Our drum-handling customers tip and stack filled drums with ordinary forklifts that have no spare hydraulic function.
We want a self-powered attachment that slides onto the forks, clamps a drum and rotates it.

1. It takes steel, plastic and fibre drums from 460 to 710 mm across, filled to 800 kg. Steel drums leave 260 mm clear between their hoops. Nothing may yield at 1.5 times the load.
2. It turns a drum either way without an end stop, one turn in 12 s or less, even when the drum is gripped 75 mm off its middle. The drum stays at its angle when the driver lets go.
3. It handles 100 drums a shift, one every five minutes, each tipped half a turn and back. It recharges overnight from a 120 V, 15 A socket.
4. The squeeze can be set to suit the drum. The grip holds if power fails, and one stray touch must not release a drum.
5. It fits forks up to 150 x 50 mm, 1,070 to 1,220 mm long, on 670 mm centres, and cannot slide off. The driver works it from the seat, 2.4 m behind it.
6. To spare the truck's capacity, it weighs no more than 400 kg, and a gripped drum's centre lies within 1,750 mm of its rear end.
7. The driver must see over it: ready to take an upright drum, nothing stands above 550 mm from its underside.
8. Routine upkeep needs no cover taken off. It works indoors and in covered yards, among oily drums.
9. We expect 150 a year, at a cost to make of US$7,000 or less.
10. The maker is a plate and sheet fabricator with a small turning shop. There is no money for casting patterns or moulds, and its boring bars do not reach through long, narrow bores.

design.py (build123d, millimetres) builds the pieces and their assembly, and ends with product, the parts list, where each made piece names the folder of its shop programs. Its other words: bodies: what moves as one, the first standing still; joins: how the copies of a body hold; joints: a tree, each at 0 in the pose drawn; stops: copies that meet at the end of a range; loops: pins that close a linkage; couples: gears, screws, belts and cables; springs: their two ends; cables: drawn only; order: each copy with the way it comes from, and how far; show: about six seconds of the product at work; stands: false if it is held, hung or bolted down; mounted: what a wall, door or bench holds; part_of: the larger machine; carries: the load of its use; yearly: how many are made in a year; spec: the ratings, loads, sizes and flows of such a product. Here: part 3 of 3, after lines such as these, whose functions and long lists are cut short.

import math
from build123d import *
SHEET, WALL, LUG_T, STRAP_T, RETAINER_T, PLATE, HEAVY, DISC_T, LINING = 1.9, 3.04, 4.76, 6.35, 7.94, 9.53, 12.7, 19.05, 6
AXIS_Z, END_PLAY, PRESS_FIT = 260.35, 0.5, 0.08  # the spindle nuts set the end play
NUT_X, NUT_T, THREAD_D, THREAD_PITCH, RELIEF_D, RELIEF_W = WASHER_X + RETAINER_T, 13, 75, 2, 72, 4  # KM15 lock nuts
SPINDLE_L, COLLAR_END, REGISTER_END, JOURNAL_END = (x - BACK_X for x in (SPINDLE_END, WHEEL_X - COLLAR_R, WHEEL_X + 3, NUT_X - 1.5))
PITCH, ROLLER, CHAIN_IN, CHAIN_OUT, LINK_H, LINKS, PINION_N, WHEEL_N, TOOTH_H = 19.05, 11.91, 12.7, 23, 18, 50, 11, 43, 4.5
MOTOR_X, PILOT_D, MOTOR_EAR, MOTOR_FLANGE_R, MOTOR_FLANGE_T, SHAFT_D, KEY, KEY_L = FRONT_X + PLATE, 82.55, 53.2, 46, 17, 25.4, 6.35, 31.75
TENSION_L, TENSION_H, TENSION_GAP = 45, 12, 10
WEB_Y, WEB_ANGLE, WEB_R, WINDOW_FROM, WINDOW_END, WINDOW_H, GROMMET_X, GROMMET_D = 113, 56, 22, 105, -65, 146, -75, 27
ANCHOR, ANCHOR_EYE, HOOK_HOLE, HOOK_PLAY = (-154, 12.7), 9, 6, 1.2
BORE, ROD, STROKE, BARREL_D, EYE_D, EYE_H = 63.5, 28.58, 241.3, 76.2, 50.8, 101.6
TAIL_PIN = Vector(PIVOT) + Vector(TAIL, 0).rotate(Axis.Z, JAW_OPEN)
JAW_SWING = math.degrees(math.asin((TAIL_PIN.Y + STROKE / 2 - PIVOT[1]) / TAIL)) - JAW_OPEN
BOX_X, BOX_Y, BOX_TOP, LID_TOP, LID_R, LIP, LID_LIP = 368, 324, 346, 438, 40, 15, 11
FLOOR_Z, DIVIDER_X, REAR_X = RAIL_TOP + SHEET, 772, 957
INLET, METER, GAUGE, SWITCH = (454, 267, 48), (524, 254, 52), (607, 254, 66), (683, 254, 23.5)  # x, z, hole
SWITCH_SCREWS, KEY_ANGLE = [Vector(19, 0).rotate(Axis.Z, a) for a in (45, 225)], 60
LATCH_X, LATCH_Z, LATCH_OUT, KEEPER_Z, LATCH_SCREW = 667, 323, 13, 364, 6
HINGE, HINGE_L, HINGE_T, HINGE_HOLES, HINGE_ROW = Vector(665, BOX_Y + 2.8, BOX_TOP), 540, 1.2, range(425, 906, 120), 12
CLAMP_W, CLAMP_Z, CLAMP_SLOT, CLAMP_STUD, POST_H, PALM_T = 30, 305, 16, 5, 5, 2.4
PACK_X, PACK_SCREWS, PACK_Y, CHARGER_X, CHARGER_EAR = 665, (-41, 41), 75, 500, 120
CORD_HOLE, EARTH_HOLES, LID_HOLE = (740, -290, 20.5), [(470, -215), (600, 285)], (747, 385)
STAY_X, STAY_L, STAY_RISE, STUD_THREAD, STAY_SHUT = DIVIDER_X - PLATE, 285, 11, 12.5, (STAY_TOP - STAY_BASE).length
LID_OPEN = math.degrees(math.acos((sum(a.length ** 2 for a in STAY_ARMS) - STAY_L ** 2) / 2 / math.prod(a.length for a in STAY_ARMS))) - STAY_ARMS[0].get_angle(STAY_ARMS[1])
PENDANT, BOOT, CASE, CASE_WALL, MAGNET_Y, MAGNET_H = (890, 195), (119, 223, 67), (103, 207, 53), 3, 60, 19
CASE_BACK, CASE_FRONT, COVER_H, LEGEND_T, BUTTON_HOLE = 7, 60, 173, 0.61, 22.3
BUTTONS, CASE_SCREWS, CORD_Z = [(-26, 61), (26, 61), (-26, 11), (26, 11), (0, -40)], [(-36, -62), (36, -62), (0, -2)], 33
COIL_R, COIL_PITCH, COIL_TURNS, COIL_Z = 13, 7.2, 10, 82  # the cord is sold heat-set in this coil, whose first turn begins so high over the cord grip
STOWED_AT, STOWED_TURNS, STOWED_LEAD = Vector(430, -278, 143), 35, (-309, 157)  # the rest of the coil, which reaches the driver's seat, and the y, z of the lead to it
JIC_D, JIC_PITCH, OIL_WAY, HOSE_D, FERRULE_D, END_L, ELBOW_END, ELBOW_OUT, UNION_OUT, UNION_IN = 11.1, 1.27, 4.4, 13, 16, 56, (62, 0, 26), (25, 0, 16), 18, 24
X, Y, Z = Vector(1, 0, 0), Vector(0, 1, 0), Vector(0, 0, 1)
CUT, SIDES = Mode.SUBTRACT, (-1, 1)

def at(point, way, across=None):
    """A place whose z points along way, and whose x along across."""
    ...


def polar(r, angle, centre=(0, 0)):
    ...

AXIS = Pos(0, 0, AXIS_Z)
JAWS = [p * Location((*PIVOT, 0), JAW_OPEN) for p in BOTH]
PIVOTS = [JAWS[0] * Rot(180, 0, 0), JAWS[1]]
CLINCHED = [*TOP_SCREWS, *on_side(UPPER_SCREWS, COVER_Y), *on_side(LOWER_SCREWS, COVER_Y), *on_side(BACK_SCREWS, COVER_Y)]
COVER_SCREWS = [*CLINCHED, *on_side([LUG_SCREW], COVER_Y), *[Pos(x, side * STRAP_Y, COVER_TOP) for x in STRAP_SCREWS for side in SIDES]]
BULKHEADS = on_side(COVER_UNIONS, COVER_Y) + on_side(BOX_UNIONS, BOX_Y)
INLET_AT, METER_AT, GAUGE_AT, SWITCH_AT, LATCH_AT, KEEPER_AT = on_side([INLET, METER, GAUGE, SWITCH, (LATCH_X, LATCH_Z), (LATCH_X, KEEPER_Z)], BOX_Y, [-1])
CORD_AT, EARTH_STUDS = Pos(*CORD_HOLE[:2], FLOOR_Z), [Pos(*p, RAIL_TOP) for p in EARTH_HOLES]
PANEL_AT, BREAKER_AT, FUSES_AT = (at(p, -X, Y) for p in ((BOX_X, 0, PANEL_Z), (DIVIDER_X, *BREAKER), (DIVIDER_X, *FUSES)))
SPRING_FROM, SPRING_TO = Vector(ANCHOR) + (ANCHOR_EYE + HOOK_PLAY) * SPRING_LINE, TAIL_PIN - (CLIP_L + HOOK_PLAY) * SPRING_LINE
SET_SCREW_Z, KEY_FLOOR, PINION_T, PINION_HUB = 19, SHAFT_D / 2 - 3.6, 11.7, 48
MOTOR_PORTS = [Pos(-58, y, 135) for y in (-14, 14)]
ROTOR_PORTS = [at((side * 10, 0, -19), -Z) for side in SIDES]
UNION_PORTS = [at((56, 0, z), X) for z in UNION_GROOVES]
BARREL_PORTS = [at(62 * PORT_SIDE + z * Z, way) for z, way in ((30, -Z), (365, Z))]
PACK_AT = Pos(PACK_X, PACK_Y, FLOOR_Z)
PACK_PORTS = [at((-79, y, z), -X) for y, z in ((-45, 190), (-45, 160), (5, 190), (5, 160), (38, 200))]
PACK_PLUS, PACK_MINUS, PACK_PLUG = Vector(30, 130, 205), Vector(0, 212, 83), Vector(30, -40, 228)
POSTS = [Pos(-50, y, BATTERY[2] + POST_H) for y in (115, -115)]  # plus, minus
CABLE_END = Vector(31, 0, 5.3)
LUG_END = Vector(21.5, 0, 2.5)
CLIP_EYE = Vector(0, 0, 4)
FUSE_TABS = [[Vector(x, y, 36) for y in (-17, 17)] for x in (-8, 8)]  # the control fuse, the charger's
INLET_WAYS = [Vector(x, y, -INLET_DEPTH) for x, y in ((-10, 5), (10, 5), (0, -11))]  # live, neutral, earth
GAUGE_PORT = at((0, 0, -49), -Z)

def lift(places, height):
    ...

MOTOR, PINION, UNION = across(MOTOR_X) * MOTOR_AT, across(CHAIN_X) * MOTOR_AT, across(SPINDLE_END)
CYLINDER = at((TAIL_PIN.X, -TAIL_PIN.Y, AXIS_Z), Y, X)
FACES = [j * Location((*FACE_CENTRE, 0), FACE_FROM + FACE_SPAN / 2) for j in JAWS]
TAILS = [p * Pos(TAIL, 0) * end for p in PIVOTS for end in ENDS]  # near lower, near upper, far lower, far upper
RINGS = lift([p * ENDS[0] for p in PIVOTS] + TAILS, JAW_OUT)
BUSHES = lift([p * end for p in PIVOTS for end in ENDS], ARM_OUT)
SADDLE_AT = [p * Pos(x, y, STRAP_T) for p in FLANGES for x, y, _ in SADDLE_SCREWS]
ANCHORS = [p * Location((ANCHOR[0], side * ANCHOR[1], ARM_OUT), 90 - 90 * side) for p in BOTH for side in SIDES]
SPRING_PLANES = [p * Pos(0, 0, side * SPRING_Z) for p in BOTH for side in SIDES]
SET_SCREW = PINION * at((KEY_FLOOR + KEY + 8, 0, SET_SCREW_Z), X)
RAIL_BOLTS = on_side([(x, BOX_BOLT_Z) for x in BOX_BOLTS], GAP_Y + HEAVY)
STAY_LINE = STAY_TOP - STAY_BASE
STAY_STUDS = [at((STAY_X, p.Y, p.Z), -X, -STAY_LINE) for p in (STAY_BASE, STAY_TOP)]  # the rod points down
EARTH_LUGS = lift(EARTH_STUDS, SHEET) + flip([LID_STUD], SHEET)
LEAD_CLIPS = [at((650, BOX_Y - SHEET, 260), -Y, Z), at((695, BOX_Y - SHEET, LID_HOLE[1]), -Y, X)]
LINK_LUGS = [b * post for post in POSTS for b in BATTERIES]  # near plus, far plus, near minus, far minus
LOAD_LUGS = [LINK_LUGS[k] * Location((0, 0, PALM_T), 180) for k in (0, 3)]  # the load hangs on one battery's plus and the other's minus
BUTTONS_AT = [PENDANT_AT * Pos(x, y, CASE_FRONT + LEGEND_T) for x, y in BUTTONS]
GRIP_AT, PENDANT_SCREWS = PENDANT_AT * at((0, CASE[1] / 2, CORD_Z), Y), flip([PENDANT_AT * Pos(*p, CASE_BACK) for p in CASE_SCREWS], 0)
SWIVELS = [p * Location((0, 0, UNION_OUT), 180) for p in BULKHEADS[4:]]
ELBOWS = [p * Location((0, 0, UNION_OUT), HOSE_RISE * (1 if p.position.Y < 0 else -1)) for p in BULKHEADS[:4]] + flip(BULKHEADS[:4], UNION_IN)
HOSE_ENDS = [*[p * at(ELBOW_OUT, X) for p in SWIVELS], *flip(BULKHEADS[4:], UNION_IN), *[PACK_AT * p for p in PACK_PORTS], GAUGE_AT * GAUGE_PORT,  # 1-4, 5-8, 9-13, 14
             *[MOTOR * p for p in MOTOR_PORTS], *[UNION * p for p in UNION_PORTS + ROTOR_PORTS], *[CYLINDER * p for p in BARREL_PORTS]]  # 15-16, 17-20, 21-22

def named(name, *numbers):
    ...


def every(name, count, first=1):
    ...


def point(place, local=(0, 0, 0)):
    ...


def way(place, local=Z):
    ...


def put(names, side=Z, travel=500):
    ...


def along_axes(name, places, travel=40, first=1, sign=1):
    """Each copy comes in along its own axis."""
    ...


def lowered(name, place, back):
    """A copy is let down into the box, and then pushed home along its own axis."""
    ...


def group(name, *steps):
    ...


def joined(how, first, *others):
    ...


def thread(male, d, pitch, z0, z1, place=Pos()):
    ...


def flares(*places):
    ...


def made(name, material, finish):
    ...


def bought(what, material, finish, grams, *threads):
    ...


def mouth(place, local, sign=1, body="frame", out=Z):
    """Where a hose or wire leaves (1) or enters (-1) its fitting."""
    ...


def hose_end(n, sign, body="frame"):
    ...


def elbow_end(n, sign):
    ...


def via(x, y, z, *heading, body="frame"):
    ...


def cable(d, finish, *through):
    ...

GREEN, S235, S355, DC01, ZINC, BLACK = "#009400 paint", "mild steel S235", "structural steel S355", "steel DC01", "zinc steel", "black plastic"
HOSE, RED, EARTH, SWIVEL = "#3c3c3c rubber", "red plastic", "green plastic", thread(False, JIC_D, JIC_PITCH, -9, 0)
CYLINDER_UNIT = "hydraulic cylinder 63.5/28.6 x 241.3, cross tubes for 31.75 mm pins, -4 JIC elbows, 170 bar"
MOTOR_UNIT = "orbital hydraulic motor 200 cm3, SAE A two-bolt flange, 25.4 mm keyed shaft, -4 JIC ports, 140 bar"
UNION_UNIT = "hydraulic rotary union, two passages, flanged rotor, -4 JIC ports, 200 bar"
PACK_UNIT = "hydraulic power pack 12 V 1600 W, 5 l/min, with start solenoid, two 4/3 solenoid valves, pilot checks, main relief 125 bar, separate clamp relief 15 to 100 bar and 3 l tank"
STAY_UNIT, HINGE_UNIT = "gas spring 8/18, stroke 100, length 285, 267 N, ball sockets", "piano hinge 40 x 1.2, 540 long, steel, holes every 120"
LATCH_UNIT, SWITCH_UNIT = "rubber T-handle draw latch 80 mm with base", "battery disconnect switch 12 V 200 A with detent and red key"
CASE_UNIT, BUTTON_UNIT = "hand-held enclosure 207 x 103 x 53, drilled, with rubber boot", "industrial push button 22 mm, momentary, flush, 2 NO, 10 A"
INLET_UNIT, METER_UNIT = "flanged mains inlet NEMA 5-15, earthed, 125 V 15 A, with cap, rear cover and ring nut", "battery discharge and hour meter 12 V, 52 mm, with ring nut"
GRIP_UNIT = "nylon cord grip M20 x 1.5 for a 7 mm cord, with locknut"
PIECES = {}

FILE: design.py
for names, material, finish in [
        ("Fork tube, Cross tube, Rail, Front plate, Rear plate, Hub, Arm plate, Arm web, Pivot tube, Back plate, Spacer disc, Jaw plate, Jaw face, Tail plate, "
         "Jaw pin, Pin head, Saddle face, Saddle flange, Cylinder spacer, Tension lug", S355, GREEN),
        ("Knock-out spacer, Cover strap, Cover lug, Torque arm, Box lug, Stay mount, Stay bracket, Pump bearer, Battery stop", S235, GREEN),
        ("Main cover, Upper cover, Lower cover, Back cover, Tub, Front wall, Rear wall, Divider, Access panel, Lid, Lid end", DC01, GREEN),
        ("Thrust plate, Spring clip, Battery clamp", S235, ZINC), ("Large sprocket", "steel C45", "blackened steel"), ("Cylinder pin", "alloy steel 42CrMo4", GREEN), ("Spindle", "alloy steel 25CrMo4", GREEN),
        ("Jaw lining, Saddle lining", "rubber NBR", "#009400 rubber"), ("Felt pad", "felt", "grey felt"), ("Centring spring", "spring steel", ZINC),
        ("Legend plate", "aluminium 5052-H32", "#b4b8cc paint")]:
    for name in names.split(", "):
        PIECES |= made(name, material, finish)
PIECES |= {name: {"bought": size} for name, size in {
    "Sprocket screw": "ISO4762 M10x55", "Sprocket nut": "ISO7040 M10", "Anchor nut": "ISO4035 M10", "Union screw, thread lock": "ISO4762 M6x20",
    "Set screw, thread lock": "ISO4026 M6x8", "Motor washer": "ISO7089 M12", "Motor nut": "ISO7040 M12", "Tension screw, thread lock": "ISO4017 M8x45",
    "Terminal bolt": "ISO4017 M8x16", "Terminal washer": "ISO7089 M8", "Clamp rear stud": "STUD M5x12",
    "Clinch nut": "CLINCH M6", "Panel screw": "TAPPING 4.2x9.5", "Box bolt": "ISO4017 M8x35", "Box nut": "ISO7040 M8",
    "Pump bolt, thread lock": "ISO4017 M10x20", "Mounting screw, thread lock": "ISO7380 M5x12", "Charger nut": "ISO7040 M5", "Gauge screw": "ISO7380 M3x8",
    "Gauge nut": "ISO10511 M3", "Hinge screw, thread lock": "ISO7380 M4x6", "Hinge nut": "CLINCH M4", "Latch screw, thread lock": "ISO7380 M4x6",
    "Divider stud": "STUD M4x15", "Divider nut": "ISO10511 M4", "Clamp stud": "STUD M6x15", "Earth stud": "STUD M6x10", "Stud nut": "ISO7040 M6", "Pendant screw": "ISO4762 M4x12"}.items()}
PIECES |= {name: {"bought": size, "finish": GREEN} for name, size in {
    "Pin screw, thread lock": "ISO7380 M6x20", "Saddle screw, thread lock": "ISO7380 M6x16", "Cover screw, thread lock": "ISO7380 M6x12", "Cover washer": "ISO7089 M6"}.items()}
PIECES |= {
    "Hub sleeve": bought("cast bronze sleeve bearing SAE 660, 3 x 3-1/2 x 2 in, with grease grooves", "bronze", "bronze", 740),
    "Grease nipple": bought("straight cone-head grease nipple, M6", "steel", ZINC, 3, thread(True, 6, 1, 0, -5.5)),
    "Safety chain": bought("proof-coil link chain 8 x 32, 48 links, with a quick link at each end", "steel", ZINC, 2100),
    "Grab hook": bought("forged eye grab hook for 8 mm chain", "steel", ZINC, 160),
    "Motor bolt": bought("carriage bolt M12 x 45, DIN 603, class 8.8, zinc plated", "steel", ZINC, 62, thread(True, 12, 1.75, -45, -15)),
    "Box shim": bought("steel shim washers 8.4 x 24, stacked in steps of 0.5 round 3 thick", "steel", ZINC, 9),
    "Cable lug": bought("copper tube lug for 35 mm2 and an M8 bolt", "copper, tinned", "tin", 11),
    "Pivot bush": bought("flanged bronze bearing 1-1/4 x 1-1/2 x 1-1/2 in", "sintered bronze", "bronze", 110),
    "Thrust washer": bought("nylon thrust washer 3 x 4-1/2 x 1/8 in", "PA6", "white plastic", 20),
    "Spindle nut": bought("slotted lock nut KM15, M75 x 2", "steel", "steel", 300, thread(False, THREAD_D, THREAD_PITCH, 0, NUT_T)),
    "Pin washer": bought("machinery bushing 1-1/4 x 1-7/8 in, 10 gauge", "steel", GREEN, 26),
    "Saddle shim": bought("steel shim washer 6.4 x 18, in steps of 0.2 round 1 thick", "steel", ZINC, 2),
    "Retaining ring": bought("shaft circlip 1-1/4 in, groove 29.9 x 1.5", "spring steel", GREEN, 3),
    "Hose grommet": bought("rubber grommet for a 27 mm hole, 27 x 19, 9.5 mm panel", "rubber", "black rubber", 8),
    "Flange nut": bought("serrated flange nut M6, class 8, zinc plated, DIN 6923", "steel", ZINC, 3.8, thread(False, 6, 1, 0, 6)),
    "Clamp nut": bought("serrated flange nut M5, class 8, zinc plated, DIN 6923", "steel", ZINC, 2, thread(False, CLAMP_STUD, 0.8, 0, 5)),
    "Earth terminal": bought("insulated ring terminal for an M6 stud and 2.5 mm2", "copper, tinned", "tin", 1.2),
    "Cable clip": bought("self-adhesive cable clip 19 x 19 for a 3 mm lead", "PA6", BLACK, 1),
    "Terminal cover": bought("push-on hood for an M8 terminal with its lugs", "rubber", "red rubber", 9),
    "Fuse block": bought("blade fuse block 12 V, two ways with 10 A and 15 A fuses, with cap", "PA6", BLACK, 45),
    "Spring anchor": bought("spring anchor stud M10 x 46 with a side eye", "steel", ZINC, 20, thread(True, 10, 1.5, -1, -26)),
    "Union rotor": bought(UNION_UNIT, "steel", "steel", 800, *flares(*ROTOR_PORTS)),
    "Union housing": bought(UNION_UNIT, "aluminium", "aluminium", 500, *flares(*UNION_PORTS)),
    "Hydraulic motor": bought(MOTOR_UNIT, "cast iron", "dark grey paint", 7000, *flares(*MOTOR_PORTS)),
    "Motor shaft": bought(MOTOR_UNIT, "hardened steel", "steel", 350),
    "Shaft key": bought("square parallel key 1/4 x 1/4 x 1-1/4 in", "steel C45", "steel", 10),
    "Small sprocket": bought("sprocket ANSI 60, 11 teeth, hardened, bore 25.4, keyway 6.35", "steel C45", "blackened steel", 450, thread(False, 6, 1, KEY_FLOOR + KEY, PINION_HUB / 2, at((0, 0, SET_SCREW_Z), X))),
    "Chain": bought("roller chain ANSI 60, simplex, 50 pitches", "steel", "grey steel", 1460),
    "Cylinder barrel": bought(CYLINDER_UNIT, "steel", GREEN, 6500, *flares(*BARREL_PORTS)),
    "Cylinder rod": bought(CYLINDER_UNIT, "steel, hard chromed", "chrome", 3700),
    "Bulkhead union": bought("bulkhead union -4 JIC", "steel", ZINC, 35, thread(True, JIC_D, JIC_PITCH, UNION_OUT, 6), thread(True, JIC_D, JIC_PITCH, -UNION_IN, 0)),
    "Bulkhead nut": bought("bulkhead locknut 7/16-20", "steel", ZINC, 9, thread(False, JIC_D, JIC_PITCH, 0, 7)),
    "Swivel elbow": bought("swivel elbow -4 JIC, 90 degrees", "steel", ZINC, 40, SWIVEL, *flares(at(ELBOW_OUT, X))),
    "Hose elbow": bought("crimped hose fitting -4 JIC swivel, 90 degrees, on DN6 thermoplastic hose, 207 bar", "steel", ZINC, 65, SWIVEL),
    "Hose end": bought("crimped hose fitting -4 JIC swivel, straight, on DN6 thermoplastic hose, 207 bar", "steel", ZINC, 55, SWIVEL),
    "Battery": bought("sealed lead-acid battery 12 V 100 Ah, group 27, M8 insert terminals", "PP", "#3a3a3a plastic", 30500, *[thread(False, 8, 1.25, 0, -14, p) for p in POSTS]),
    "Power pack": bought(PACK_UNIT, "aluminium", "dark grey paint", 19500, *flares(*PACK_PORTS), *[thread(False, 10, 1.5, 0, 20, Pos(x, 0)) for x in PACK_SCREWS]),
    "Charger": bought("automatic battery charger, 120 V in, 12 V 10 A out, sealed, fused, double insulated", "aluminium", "aluminium", 2000),
    "Circuit breaker": bought("thermal circuit breaker 12 V 150 A", "bakelite", BLACK, 120),
    "Charging inlet": bought(INLET_UNIT, "PA6", "#a8a4a0 plastic", 90, thread(True, INLET[2] - 0.5, 2, 0, -20)),
    "Inlet nut": bought(INLET_UNIT, "PA6", BLACK, 8, thread(False, INLET[2] - 0.5, 2, 0, 8)),
    "Discharge meter": bought(METER_UNIT, "ABS", "#707070 plastic", 80, thread(True, METER[2] - 0.5, 2, 0, -20)),
    "Meter nut": bought(METER_UNIT, "ABS", BLACK, 7, thread(False, METER[2] - 0.5, 2, 0, 8)),
    "Pressure gauge": bought("glycerine-filled panel pressure gauge 63, 0 to 210 bar, -4 JIC", "stainless steel", "stainless steel", 230, *flares(GAUGE_PORT)),
    "Key switch": bought(SWITCH_UNIT, "PA6", "#606060 plastic", 140, *[thread(False, 5, 0.8, -SHEET, -SHEET - 8, Pos(p)) for p in SWITCH_SCREWS]),
    "Switch key": bought(SWITCH_UNIT, "PA6", RED, 15),
    "Hinge fixed leaf": bought(HINGE_UNIT, "steel", GREEN, 170),
    "Hinge moving leaf": bought(HINGE_UNIT, "steel", GREEN, 135),
    "Lid stud": bought("ball stud 16 mm, M6, long neck", "steel", ZINC, 25, thread(True, 6, 1, 0, -STUD_THREAD)),
    "Gas spring stud": bought(STAY_UNIT, "steel", ZINC, 9, thread(True, 6, 1, 0, -STUD_THREAD)),  # the lower one is set with thread lock
    "Gas spring tube": bought(STAY_UNIT, "steel", "black paint", 100),
    "Gas spring rod": bought(STAY_UNIT, "steel", "chrome", 68),
    "Latch base": bought(LATCH_UNIT, "steel", "blackened steel", 20, *[thread(False, 4, 0.7, 0, 4, Pos(side * LATCH_SCREW, 0)) for side in SIDES]),
    "Rubber latch": bought(LATCH_UNIT, "rubber EPDM", "black rubber", 18),
    "Latch keeper": bought("keeper for a rubber T-handle draw latch", "steel", "blackened steel", 18, *[thread(False, 4, 0.7, 0, 4, Pos(side * LATCH_SCREW, 0)) for side in SIDES]),
    "Pendant case": bought(CASE_UNIT, "ABS", "#262626 plastic", 150),
    "Pendant boot": bought(CASE_UNIT, "rubber", "#202020 rubber", 330),
    "Pendant cover": bought("front of the hand-held enclosure, drilled, with brass inserts", "ABS", "#262626 plastic", 75, *[thread(False, 4, 0.7, CASE_BACK + CASE_WALL, CASE_BACK + 18, Pos(*p)) for p in CASE_SCREWS]),
    "Button bezel": bought(BUTTON_UNIT, "PA6", "#a0a0a0 plastic", 12, thread(True, 22, 1.5, -1, -14)),
    "Black button": bought(BUTTON_UNIT, "PC", "#404040 plastic", 3),
    "Red button": bought(BUTTON_UNIT, "PC", RED, 3),
    "Contact block": bought(BUTTON_UNIT, "PA6", "grey plastic", 33, thread(False, 22, 1.5, -LEGEND_T - CASE_WALL, -15)),
    "Cord grip": bought(GRIP_UNIT, "PA6", "#00505a plastic", 12, thread(True, 20, 1.5, 0, -10)),
    "Cord grip nut": bought(GRIP_UNIT, "PA6", BLACK, 2, thread(False, 20, 1.5, 0, 5)),
    "Pendant magnet": bought("ferrite pot magnet 66 mm with M6 stud, 350 N", "steel", ZINC, 230, thread(True, 6, 1, CASE_BACK, CASE_BACK + 12))}
for name in ("Retaining ring", "Hose grommet"):
    PIECES[name]["flexible"] = True
PIECES["Arm plate"]["threads"] = [thread(False, 10, 1.5, 0, PLATE, Pos(ANCHOR[0], side * ANCHOR[1])) for side in SIDES]
PIECES["Spindle"]["threads"] = [thread(True, THREAD_D, THREAD_PITCH, SPINDLE_L, JOURNAL_END + RELIEF_W)]
PIECES["Tension lug"]["threads"] = [thread(False, 8, 1.25, 0, PLATE, Pos(TENSION_H, 0))]

# Hoses: the near pair feeds the motor, the far pair the clamp
HOSES = []
for k, side in enumerate(SIDES):
    HOSES += [cable(HOSE_D, HOSE, elbow_end(2 * k + 1, 1), via(225, side * 300, 320 - 5 * side, 1, side * 0.7, 0), hose_end(2 * k + 1, -1)),
              cable(HOSE_D, HOSE, elbow_end(2 * k + 2, 1), via(234, side * 293, 289, 1, side * 0.7, 0), via(275, side * 337, 252, 0.5, side * 0.6, -0.8), hose_end(2 * k + 2, -1)),
              *[cable(HOSE_D, HOSE, hose_end(5 + 2 * k + j, 1), via(440 + 25 * j, side * 110, 320 - 35 * j, 1, -side, 0.3), hose_end(9 + 2 * k + j, -1)) for j in (0, 1)],
              cable(HOSE_D, "#009400 rubber", hose_end(19 + k, 1, "arm"), via(GROMMET_X + 42, side * 7, AXIS_Z, -1, 0, 0, body="arm"), via(GROMMET_X, side * 49, AXIS_Z, 0, side, 0, body="arm"),
                    via(GROMMET_X, side * 130, AXIS_Z, 0, side, 0, body="arm"), via(-54, side * 320, 258, 0, side, 0, body="arm"),
                    via(-84, side * 366, 230, -1, 0, -0.9, body="arm"), via(-114, side * 320, 208, 0, -side, 0, body="arm"), hose_end(21 + k, -1, "barrel")),
              cable(HOSE_D, HOSE, elbow_end(5 + k, 1), via(258 + 20 * k, -135 - 20 * k, 278 - 15 * k, 0, 0.55, 1), hose_end(15 + k, -1)),
              cable(HOSE_D, HOSE, elbow_end(7 + k, 1), hose_end(17 + k, -1))]
HOSES += [cable(HOSE_D, HOSE, hose_end(13, 1), via(480, 55, 385, 0, -1, 0), via(555, -140, 310, 0.4, -0.3, -1), hose_end(14, -1))]

# Wires: batteries in parallel, breaker, key switch, start solenoid and motor, back to minus; one fuse for the charger, one for meter and pendant
LUGS = [lambda sign, p=p: mouth(p, CABLE_END, sign, out=X) for p in LINK_LUGS + LOAD_LUGS]
CHARGER_AT, GRIP_TOP = Pos(CHARGER_X, 0, FLOOR_Z), Vector(point(GRIP_AT, 27 * Z))
COIL = [via(*(GRIP_TOP + polar(COIL_R, a) + (COIL_Z + COIL_PITCH * a / 360) * Z), *(polar(2 * math.pi * COIL_R, a + 90) + COIL_PITCH * Z)) for a in range(135, 360 * COIL_TURNS + 1, 45)]
STOWED = [via(*point(p, polar(COIL_R, a) + COIL_PITCH * a / 360 * Z), *way(p, polar(2 * math.pi * COIL_R, a + 90) + COIL_PITCH * Z))
          for p in [at(STOWED_AT, X, -Y - Z)] for a in range(0, 360 * STOWED_TURNS, 45)]
WIRES = [cable(10, RED, LUGS[1](1), via(888, 225, 400, 0, -1, 0), via(888, 5, 400, 0, -1, 0), LUGS[0](-1)),
         cable(10, BLACK, LUGS[2](1), via(904, -210, 422, 0, 1, 0), via(904, -20, 422, 0, 1, 0), LUGS[3](-1)),
         cable(10, RED, LUGS[4](1), via(738, -90, 398, -0.2, -1, 0), via(695, -227, 320, 0, 0, -1), mouth(BREAKER_AT, (13, 0, 42), -1)),
         cable(10, RED, mouth(BREAKER_AT, (-13, 0, 42), out=Y + 0.3 * Z), mouth(SWITCH_AT, (11, 0, -60), -1, out=X - 0.3 * Z)),

         cable(10, RED, mouth(SWITCH_AT, (-11, 0, -60), -1), via(665, -195, 330, 0, 0.3, 1), via(657, -60, 410, 0, 1, 0), via(675, 160, 410, 0.3, 1, 0), mouth(PACK_AT, PACK_PLUS - 4 * Z, -1)),
         cable(10, BLACK, mouth(PACK_AT, PACK_MINUS - 4 * Y), via(685, 290, 340, 0, -0.3, 1), via(728, 170, 415, 0, -1, 0), LUGS[5](-1)),
         cable(3, RED, mouth(CHARGER_AT, (50, 20, 60)), via(575, -150, 290, 0.3, -1, 0.3), mouth(FUSES_AT, FUSE_TABS[1][1], -1)),
         cable(3, RED, mouth(FUSES_AT, FUSE_TABS[1][0]), via(705, -205, 272, 0, -1, 0.3), mouth(BREAKER_AT, (13, 0, 42), -1)),
         cable(3, BLACK, mouth(CHARGER_AT, (50, 40, 60)), via(575, 250, 260, 0, 1, 0), mouth(PACK_AT, PACK_MINUS - 4 * Y, out=X)),

         *[cable(3, colour, mouth(INLET_AT, p + 4 * Z, -1), mouth(CHARGER_AT, (p.X - 40, -80, 60), -1)) for p, colour in zip(INLET_WAYS, (BLACK, "white plastic"))],  # one sheathed cord
         cable(3, EARTH, mouth(INLET_AT, INLET_WAYS[2] + 4 * Z, -1), via(530, -235, 205, 0.3, 0, -1), mouth(EARTH_LUGS[0], LUG_END, -1, out=X)),
         cable(3, EARTH, mouth(EARTH_LUGS[1], LUG_END, out=X), mouth(LEAD_CLIPS[0], CLIP_EYE, out=X), via(640, 285, 346, 0, 0, 1), mouth(LEAD_CLIPS[1], CLIP_EYE, 1, "lid", X),
               mouth(EARTH_LUGS[2], LUG_END, -1, "lid", X)),
         cable(2, RED, mouth(SWITCH_AT, (-11, 0, -60), -1), via(690, -205, 260, 1, 0.3, 0), mouth(FUSES_AT, FUSE_TABS[0][1], -1)),
         cable(2, RED, mouth(FUSES_AT, FUSE_TABS[0][0]), via(600, -200, 315, -1, 0, -0.2), mouth(METER_AT, (12, 0, -48))),
         cable(2, BLACK, mouth(METER_AT, (-12, 0, -48), -1), via(560, -130, 245, 0.3, 1, 0), via(585, 255, 245, 0, 1, 0), mouth(PACK_AT, PACK_MINUS - 4 * Y, out=X)),
         cable(2, RED, mouth(FUSES_AT, FUSE_TABS[0][0]), via(680, -190, 350, -0.3, 0.3, 1), via(655, -60, 422, 0.3, 1, 0), mouth(PACK_AT, PACK_PLUG, -1)),  # feeds the pendant
         cable(2, BLACK, mouth(PACK_AT, PACK_PLUG), via(650, 130, 425, 0, 1, 0), via(662, 283, 330, 0, 0, -1), mouth(PACK_AT, PACK_MINUS - 4 * Y, -1)),  # return of the valve and solenoid coils
         # the six-core pendant cord sweeps into the foot of its coil and out of its top, falls behind the pendant, coils on under the box's edge and enters through its floor
         cable(7, BLACK, mouth(GRIP_AT, -10 * Z), via(*(GRIP_TOP + 38 * Z), 0, 0, 1), via(*(GRIP_TOP + (5, 13, COIL_Z - 5)), -0.9, 0.35, 1), *COIL,
               via(908, -BOX_Y - 20, 449, 0.25, 0.15, -1), via(928, -BOX_Y - 14, BOX_TOP + 8, 0.05, 0.05, -1), via(934, -BOX_Y - 10, 172, -0.1, 0.1, -1), via(905, -318, 148, -1, 0.5, 0),
               *[via(x, *STOWED_LEAD, -1, 0, 0) for x in (850, STOWED_AT.X + 32)], *STOWED, via(CORD_HOLE[0] - 38, -284, 125, 1, 0.1, -0.1),
               mouth(CORD_AT, -10 * Z), mouth(CORD_AT, 27 * Z), via(730, -290, 350, 0, 0.3, 1), via(710, -60, 418, 0, 1, 0), via(697, 8, 422, -0.1, 1, 0), mouth(PACK_AT, PACK_PLUG, -1))]
# In the pendant each button has one contact for its valve coil and one for the start solenoid; both of the open button's are fed through the red button
COIL_IN, COIL_OUT, START_IN, START_OUT = ([lambda sign, p=p, x=x, y=y: mouth(p, (x, y, -36), -sign) for p in BUTTONS_AT] for x in (-7, 7) for y in (-13, 13))
SUPPLY = [pole[k] for k in (1, 3, 2, 4) for pole in (COIL_IN, START_IN)]
WIRES += [cable(1.6, RED, mouth(GRIP_AT, -10 * Z, -1), SUPPLY[0](-1)),
          *[cable(1.6, RED, a(1), b(-1)) for a, b in [*zip(SUPPLY, SUPPLY[1:]), (COIL_OUT[4], COIL_IN[0]), (START_OUT[4], START_IN[0])]],
          *[cable(1.6, BLACK, START_OUT[a](1), START_OUT[b](-1)) for a, b in ((2, 3), (3, 1), (1, 0))],
          *[cable(1.6, BLACK, out(1), mouth(GRIP_AT, -10 * Z)) for out in (*COIL_OUT[:4], START_OUT[0])]]


def jaw(n):
    """The copies that swing with a jaw."""
    return [*every("Jaw plate", 2, 2 * n - 1), *every("Pin screw, thread lock", 2, 2 * n - 1),
            *[f"{name}-{n}" for name in ("Jaw face", "Jaw lining", "Tail plate", "Jaw pin", "Pin head", "Pin washer", "Retaining ring")]]


def cylinder_pin(n):
    """The copies that go with an eye of the cylinder."""
    return [f"Cylinder pin-{n}", *every("Cylinder spacer", 2, 2 * n - 1), *every("Pin washer", 2, 2 * n + 1), *every("Retaining ring", 2, 2 * n + 1)]


def hinge(name, on, moves, place, axis, span=None, **more):
    return {"name": name, "type": "hinge", "on": on, "moves": moves, "at": point(place), "axis": list(axis), **({"range": span} if span else {}), **more}


def slide(name, on, moves, place, axis, span, **more):
    return {**hinge(name, on, moves, place, axis, span, **more), "type": "slide"}


CAPS = every("Black button", 4) + ["Red button-1"]
STAY, STAY_BALLS = ["Gas spring tube-1", "Gas spring rod-1", *every("Gas spring stud", 2)], lift(STAY_STUDS, STAY_RISE)
ORDER = [  # weldments and covers are coated once their clinch parts are in; each hose comes with its ends crimped on, and only the ends are listed
    {"put": ["Fork tube-1"]}, put(every("Cross tube", 2), Y), put("Fork tube-2", Y), put(every("Knock-out spacer", 2), -X, 50),
    group("support", "Hub-1", put("Front plate-1", -X), put("Rear plate-1", X), put([*every("Cover strap", 2), "Tension lug-1", "Torque arm-1"], X)),  # the hub is bored now
    put(every("Cover lug", 2)), put("@support"), put(every("Rail", 2)),
    put("Hub sleeve-1", -X, 100), put("Hub sleeve-2", X, 200), put("Grease nipple-1", Y, 30),
    group("arm", "Arm plate-1", put(every("Pivot tube", 2)), put(every("Arm web", 2)), put("Arm plate-2"),
          group("trunnion", "Back plate-1", put("Spindle-1", X), put("Spacer disc-1", X)), put("@trunnion", X),
          *along_axes("Pivot bush", BUSHES), put("Hose grommet-1", -Y, 30), put("Hose grommet-2", Y, 30),
          put("Large sprocket-1", X), put(every("Sprocket screw", 4), -X), put(every("Sprocket nut", 4), X), put("Thrust washer-1", X)),
    put("@arm", -X), *[put(name, X, 200) for name in ("Thrust washer-2", "Thrust plate-1", "Spindle nut-1", "Spindle nut-2")],
    group("union", ["Union rotor-1", "Union housing-1"], *along_axes("Hose end", HOSE_ENDS[16:20], 20, 17)), put("@union", X, 200), put(every("Union screw, thread lock", 2), X, 100),
    put(["Hydraulic motor-1", "Motor shaft-1"], X, 300), put(every("Motor bolt", 2), -X, 100), put(every("Motor washer", 2), X, 24), put(every("Motor nut", 2), X, 24),
    put("Shaft key-1", way(PINION, X), 10), {"put": ["Small sprocket-1"], "path": [[-40, 0, 0], [0, 0, 200]]}, *along_axes("Set screw, thread lock", [SET_SCREW]), {"put": ["Chain-1"], "in_place": "wound"},
    *along_axes("Hose end", HOSE_ENDS[14:16], 20, 15),
    group("lower cover", "Lower cover-1", *along_axes("Clinch nut", CLINCHED[4:8], 20, 5, -1)), put("@lower cover", -Z),
    group("upper cover", "Upper cover-1", *along_axes("Clinch nut", CLINCHED[:4], 20, 1, -1)), put("@upper cover"), put("Main cover-1"),
    *along_axes("Bulkhead union", BULKHEADS[:4]), *along_axes("Bulkhead nut", BULKHEADS[:4], 25, sign=-1), *along_axes("Hose elbow", ELBOWS, 12),
    group("back cover", "Back cover-1", *along_axes("Clinch nut", CLINCHED[8:], 20, 9, -1)), put("@back cover", X, 200),
    *along_axes("Cover washer", COVER_SCREWS), *along_axes("Cover screw, thread lock", COVER_SCREWS), put("Tension screw, thread lock-1", Y, 400),  # through its hole in the cover; a nylon patch locks it
    put(["Cylinder barrel-1", "Cylinder rod-1"], -Y, 900), *along_axes("Hose end", HOSE_ENDS[20:], 12, 21),
    *[step for n, p in enumerate(ANCHORS, 1) for step in (
        group(f"anchor {n}", f"Spring anchor-{n}", put(f"Anchor nut-{n}", way(p), 30)), {"put": [f"@anchor {n}"], "path": [way(p, -10 * Z), [-200, 0, 0]]})],
    put(every("Spring clip", 2), -Y), put(every("Spring clip", 2, 3), Y), put(every("Cylinder spacer", 2), -Y), put(every("Cylinder spacer", 2, 3), Y),
    *[step for n in (1, 2) for step in (
        group(f"jaw {n}", f"Jaw face-{n}", put(every("Jaw plate", 2, 2 * n - 1), way(FACES[n - 1], X), 100), put(f"Tail plate-{n}", way(JAWS[n - 1], Y), 100), put(f"Jaw lining-{n}", way(FACES[n - 1], -X), 100)),
        put(f"@jaw {n}", way(JAWS[n - 1], Y), 300), group(f"pin {n}", f"Jaw pin-{n}", put(f"Pin head-{n}")), put(f"@pin {n}"))],
    put(every("Pin screw, thread lock", 4)), put(every("Cylinder pin", 2)), *along_axes("Pin washer", RINGS), *along_axes("Retaining ring", RINGS), put(every("Centring spring", 4), -X),
    group("saddle", "Saddle face-1", put(every("Saddle flange", 2), X, 100), put("Saddle lining-1", -X, 100)), put("@saddle", -X), put(every("Saddle shim", 3), X, 40), *along_axes("Saddle screw, thread lock", SADDLE_AT),
    group("box", "Tub-1", put("Pump bearer-1", -Z), put(every("Box lug", 4), -Z, 50), put(every("Battery stop", 2), X),
          group("divider", "Divider-1", put("Stay mount-1", -X), put(every("Divider stud", 4) + every("Clamp stud", 2), X)), put("@divider", -X), put("Rear wall-1", X), put("Front wall-1", -X),
          put(every("Hinge nut", 5), -Y, 50), put(every("Earth stud", 2), -Z), put(every("Earth terminal", 2)), put(every("Flange nut", 2)), lowered("Cable clip-1", LEAD_CLIPS[0], 30),
          put("Access panel-1", -X), put(every("Panel screw", 4), -X), {"put": ["Cord grip-2"], "path": [[0, 0, 30], [0, 30, 0], [0, 0, 300]]}, put("Cord grip nut-2", -Z),
          *[lowered(name, BREAKER_AT, 50) for name in ("Circuit breaker-1", "Fuse block-1", *every("Divider nut", 4))],
          put(["Latch base-1", "Rubber latch-1"], -Y), put(every("Latch screw, thread lock", 2), Y, 30), put("Key switch-1", Y, 100), put(every("Mounting screw, thread lock", 2, 3), -Y), {**put("Switch key-1", -Y), "turn": {"at": point(SWITCH_AT), "axis": list(Y), "angle": 90}},
          put(["Charging inlet-1", "Discharge meter-1", "Pressure gauge-1"], -Y), put(["Inlet nut-1", "Meter nut-1"], Y, 60), put(every("Gauge screw", 3), -Y), put(every("Gauge nut", 3), Y, 60),
          *along_axes("Bulkhead union", BULKHEADS[4:], first=5), *along_axes("Bulkhead nut", BULKHEADS[4:], 30, 5, -1), *along_axes("Swivel elbow", SWIVELS),
          put("Charger-1"), put(every("Mounting screw, thread lock", 2), -Z), put(every("Charger nut", 2)),
          put("Power pack-1"), put(every("Pump bolt, thread lock", 2), -Z), *[lowered(f"Hose end-{n}", HOSE_ENDS[n - 1], 12) for n in (6, 5, 8, 7, 10, 9, 12, 11, 13, 14)],
          put("Felt pad-1"), put(every("Battery", 2)), *[step for n in (1, 2) for step in (group(f"clamp {n}", f"Battery clamp-{n}", put(f"Clamp rear stud-{n}", -X, 30)), put(f"@clamp {n}"))],
          put(every("Flange nut", 2, 4), -X, 12), put(every("Clamp nut", 2), X),
          put(every("Cable lug", 4)), put(every("Cable lug", 2, 5)), put(every("Terminal washer", 4)), put(every("Terminal bolt", 4)), put(every("Terminal cover", 2)),
          {"put": STAY, "path": [[-15, 0, 0], [0, 0, 300]]},
          group("lid", "Lid-1", put("Stay bracket-1", X), put("Lid end-1", -X), put("Lid end-2", X), put(every("Hinge nut", 5, 6), -Y, 50), put("Latch keeper-1", -Y), put(every("Latch screw, thread lock", 2, 3), Y, 30),
                put("Lid stud-1", Y), put("Earth terminal-3", -Y, 50), put("Flange nut-3", -Y, 50), put("Cable clip-2", -Y, 50), put("Stud nut-1", X, 50)),
          # the gas spring and the latch are hooked on last, with the lid open
          {"put": ["@lid"], "path": [[STUD_THREAD + 1, 0, 0], [0, 0, 300]]},
          put(["Hinge fixed leaf-1", "Hinge moving leaf-1"], Y), put(every("Hinge screw, thread lock", 10), Y)),
    put("Grab hook-1"), {"put": ["Safety chain-1"], "in_place": "opened"}, put("@box"), put(every("Box shim", 4), -Z, 30), *along_axes("Box bolt", RAIL_BOLTS), *along_axes("Box nut", RAIL_BOLTS, sign=-1), *along_axes("Hose end", HOSE_ENDS[:4], 12),
    group("pendant", ["Pendant case-1", "Pendant boot-1"], put("Cord grip-1"), put("Cord grip nut-1", -Z, 20), put("Pendant magnet-1", Y), put("Stud nut-2", -Y),
          group("buttons", "Pendant cover-1", put("Legend plate-1", -Y), *[put([f"Button bezel-{k + 1}", cap], -Y) for k, cap in enumerate(CAPS)], put(every("Contact block", 5), Y)),
          put("@buttons", -Y), put(every("Pendant screw", 3), Y)),
    put("@pendant", -Y)]

product = {
    "name": "Self-powered hydraulic drum clamp and rotator", "yearly": 150, "pieces": PIECES,
    "stands": False, "mounted": every("Fork tube", 2), "part_of": "forklift truck",  # it rides on the forks, and when parked it stands on its tubes
    "bodies": {
        "frame": ["Fork tube-1"],
        "pinion": ["Motor shaft-1", "Shaft key-1", "Small sprocket-1", "Set screw, thread lock-1"],
        "arm": [*[c for name, count in {"Arm plate": 2, "Arm web": 2, "Pivot tube": 2, "Back plate": 1, "Spacer disc": 1, "Spindle": 1, "Large sprocket": 1, "Sprocket screw": 4, "Sprocket nut": 4,
                                        "Thrust washer": 2, "Thrust plate": 1, "Spindle nut": 2, "Pivot bush": 4, "Hose grommet": 2, "Spring anchor": 4, "Anchor nut": 4, "Union rotor": 1,
                                        "Union screw, thread lock": 2, "Saddle face": 1, "Saddle lining": 1, "Saddle flange": 2, "Saddle shim": 3, "Saddle screw, thread lock": 6, "Centring spring": 4}.items() for c in every(name, count)], *named("Hose end", 19, 20)],
        "near jaw": jaw(1), "far jaw": jaw(2),
        "barrel": ["Cylinder barrel-1", *named("Hose end", 21, 22), *cylinder_pin(1)], "rod": ["Cylinder rod-1", *cylinder_pin(2)],
        **{f"clip {n}": [f"Spring clip-{n}"] for n in (1, 2, 3, 4)},
        "lid": ["Lid-1", *every("Lid end", 2), "Hinge moving leaf-1", *every("Hinge screw, thread lock", 5, 6), *every("Hinge nut", 5, 6), "Stay bracket-1", "Stud nut-1", "Lid stud-1", "Earth terminal-3", "Flange nut-3", "Cable clip-2",
                "Gas spring stud-2", "Latch keeper-1", *every("Latch screw, thread lock", 2, 3)],
        "stay tube": ["Gas spring tube-1"], "stay rod": ["Gas spring rod-1"], "latch": ["Rubber latch-1"], "key": ["Switch key-1"],
        **{f"button {k + 1}": [cap] for k, cap in enumerate(CAPS)}},
    "joins": [  # welds are MIG fillets, stitched on sheet; the spindle's two fill their bevels, on preheated steel, and the knock-out spacers are only tacked
        *[j for n in (1, 2) for j in (
            *joined("weld", f"Fork tube-{n}", "Cross tube-1", "Cross tube-2", f"Knock-out spacer-{n}", f"Rail-{n}"),
            [f"Cover strap-{n}", "Front plate-1", "weld"], [f"Cover lug-{n}", "Cross tube-1", "weld"], [f"Hub sleeve-{n}", "Hub-1", "press"],
            *joined("weld", f"Arm plate-{n}", *every("Arm web", 2), *every("Pivot tube", 2), "Back plate-1"), *joined("weld", f"Arm web-{n}", f"Pivot tube-{n}", "Back plate-1"),
            *joined("press", f"Pivot tube-{n}", *every("Pivot bush", 2, 2 * n - 1)), [f"Hose grommet-{n}", f"Arm web-{n}", "snap"],
            *joined("weld", f"Jaw face-{n}", *every("Jaw plate", 2, 2 * n - 1)), *joined("weld", f"Tail plate-{n}", *every("Jaw plate", 2, 2 * n - 1)),
            [f"Jaw lining-{n}", f"Jaw face-{n}", "glue"], [f"Jaw pin-{n}", f"Pin head-{n}", "weld"], [f"Saddle flange-{n}", "Saddle face-1", "weld"],
            [f"Lid end-{n}", "Lid-1", "weld"], [f"Terminal cover-{n}", f"Terminal bolt-{n}", "press"], [f"Clamp rear stud-{n}", f"Battery clamp-{n}", "press"],
            [f"Battery-{n}", "Felt pad-1", "rests"])],  # its clamp holds it down on the felt
        *joined("weld", "Front plate-1", "Cross tube-1", "Hub-1", "Tension lug-1"), *joined("weld", "Rear plate-1", "Cross tube-1", *every("Fork tube", 2), "Hub-1", "Torque arm-1"),
        *joined("weld", "Spacer disc-1", "Spindle-1", "Back plate-1"), ["Spindle-1", "Back plate-1", "weld"], ["Saddle lining-1", "Saddle face-1", "glue"],
        *joined("press", "Upper cover-1", *every("Clinch nut", 4)), *joined("press", "Lower cover-1", *every("Clinch nut", 4, 5)), *joined("press", "Back cover-1", *every("Clinch nut", 6, 9)),
        *joined("press", "Divider-1", *every("Divider stud", 4), *every("Clamp stud", 2)), *joined("press", "Tub-1", *every("Hinge nut", 5), *every("Earth stud", 2)),
        *joined("press", "Lid-1", *every("Hinge nut", 5, 6)), *joined("linked", "Safety chain-1", "Rail-1", "Grab hook-1"),
        *joined("weld", "Tub-1", "Front wall-1", "Rear wall-1", "Divider-1", "Pump bearer-1", *every("Battery stop", 2), *every("Box lug", 4)), ["Stay mount-1", "Divider-1", "weld"], ["Stay bracket-1", "Lid-1", "weld"],
        *joined("glue", "Tub-1", "Felt pad-1", "Cable clip-1"), ["Cable clip-2", "Lid-1", "glue"], ["Pendant magnet-1", "Tub-1", "magnet"]],

    "joints": [
        # oil turns the motor, and pilot checks block it; there is no brake, so a load whose moment overcomes the plain bearings creeps
        hinge("motor", "frame", "pinion", PINION, X, holds_by="load"),
        hinge("rotate", "frame", "arm", AXIS, X),  # the truck lifts it clear of the floor first
        hinge("near jaw", "arm", "near jaw", PIVOTS[0], -Z, [0, JAW_SWING], after={"far jaw": 0}, holds_by="load"),
        hinge("far jaw", "arm", "far jaw", PIVOTS[1], Z, [0, JAW_SWING], after={"near jaw": 0}, holds_by="load"),
        hinge("cylinder pin", "near jaw", "barrel", CYLINDER, Z),
        slide("stroke", "barrel", "rod", CYLINDER, Y, [0, STROKE]),
        *[hinge(f"clip {k + 1}", "barrel" if k < 2 else "rod", f"clip {k + 1}", p * Pos(TAIL_PIN), Z, slack=True) for k, p in enumerate(SPRING_PLANES)],
        hinge("latch", "frame", "latch", LATCH_AT * Pos(0, 0, LATCH_OUT), X, [0, 90], holds_by=["Rubber latch-1", "Latch keeper-1"]),  # it is first stretched off its keeper
        hinge("lid", "frame", "lid", Pos(HINGE), -X, [0, LID_OPEN], after={"latch": 90}, holds_by=["Gas spring tube-1", "Gas spring rod-1"]),
        hinge("stay", "frame", "stay rod", STAY_BALLS[0], X),  # both ends are ball sockets
        slide("stay stroke", "stay rod", "stay tube", STAY_BALLS[1], STAY_LINE.normalized(), [0, STAY_L - STAY_SHUT]),
        hinge("key", "frame", "key", SWITCH_AT, Y, [0, 90], holds_by=["Switch key-1", "Key switch-1"]),
        *[slide(f"button {k + 1}", "frame", f"button {k + 1}", p, Y, [0, 3]) for k, p in enumerate(BUTTONS_AT)]],
    "stops": [{"joint": "lid", "at": 0, "between": ["Lid-1", "Tub-1"]}, {"joint": "lid", "at": LID_OPEN, "between": ["Gas spring rod-1", "Gas spring tube-1"]},
              *[{"joint": "stroke", "at": end, "between": ["Cylinder rod-1", "Cylinder barrel-1"]} for end in (0, STROKE)]],
    "loops": [{"between": ["rod", "far jaw"], "at": point(TAILS[3]), "axis": [0, 0, 1]}, {"between": ["stay tube", "lid"], "at": point(STAY_BALLS[1]), "axis": [1, 0, 0]}],

    "couples": [{"follows": "rotate", "drive": "motor", "between": ["Large sprocket-1", "Small sprocket-1"], "belt": "Chain-1", "ratio": PINION_N / WHEEL_N}],
    "springs": [{"copy": f"Centring spring-{k + 1}", "from": ["arm", point(p, SPRING_FROM)], "to": [f"clip {k + 1}", point(p, SPRING_TO)]} for k, p in enumerate(SPRING_PLANES)],
    "cables": HOSES + WIRES, "order": ORDER,
    "carries": [{"on": ["Jaw lining-1", "Jaw lining-2", "Saddle lining-1"], "newtons": 8900}],
    "show": [{"move": {"button 2": 3}, "seconds": 0.15}, {"move": {"near jaw": 32, "far jaw": 32}, "seconds": 1.3},  # close on a 55 gallon drum
             {"move": {"button 2": 0, "button 3": 3}, "seconds": 0.15}, {"move": {"motor": 360 * WHEEL_N / PINION_N}, "seconds": 3.4, "steady": True},
             {"move": {"button 3": 0, "button 1": 3, "button 5": 3}, "seconds": 0.15}, {"move": {"near jaw": 0, "far jaw": 0}, "seconds": 1.1}],  # open, with the red button
    "spec": {"volts": 12, "watts": 1600, "size": [1700, None, 438], "grams": 350000,
             "loads": [{"joint": "stroke", "newtons": 30600}, {"in": "Cylinder barrel-1", "bar": 97}],
             "work": [{"drive": "motor", "by": "motor", "out": "rotate", "newtons": 700000, "rated": 300000}],  # the motor from rest, at 125 bar
             "flows": [{"of": "oil", "bar": 97, "in": point(HOSE_ENDS[16 + k], 30 * Z), "out": point(HOSE_ENDS[18 + k], 30 * Z), "bore": 3} for k in (0, 1)]},
}
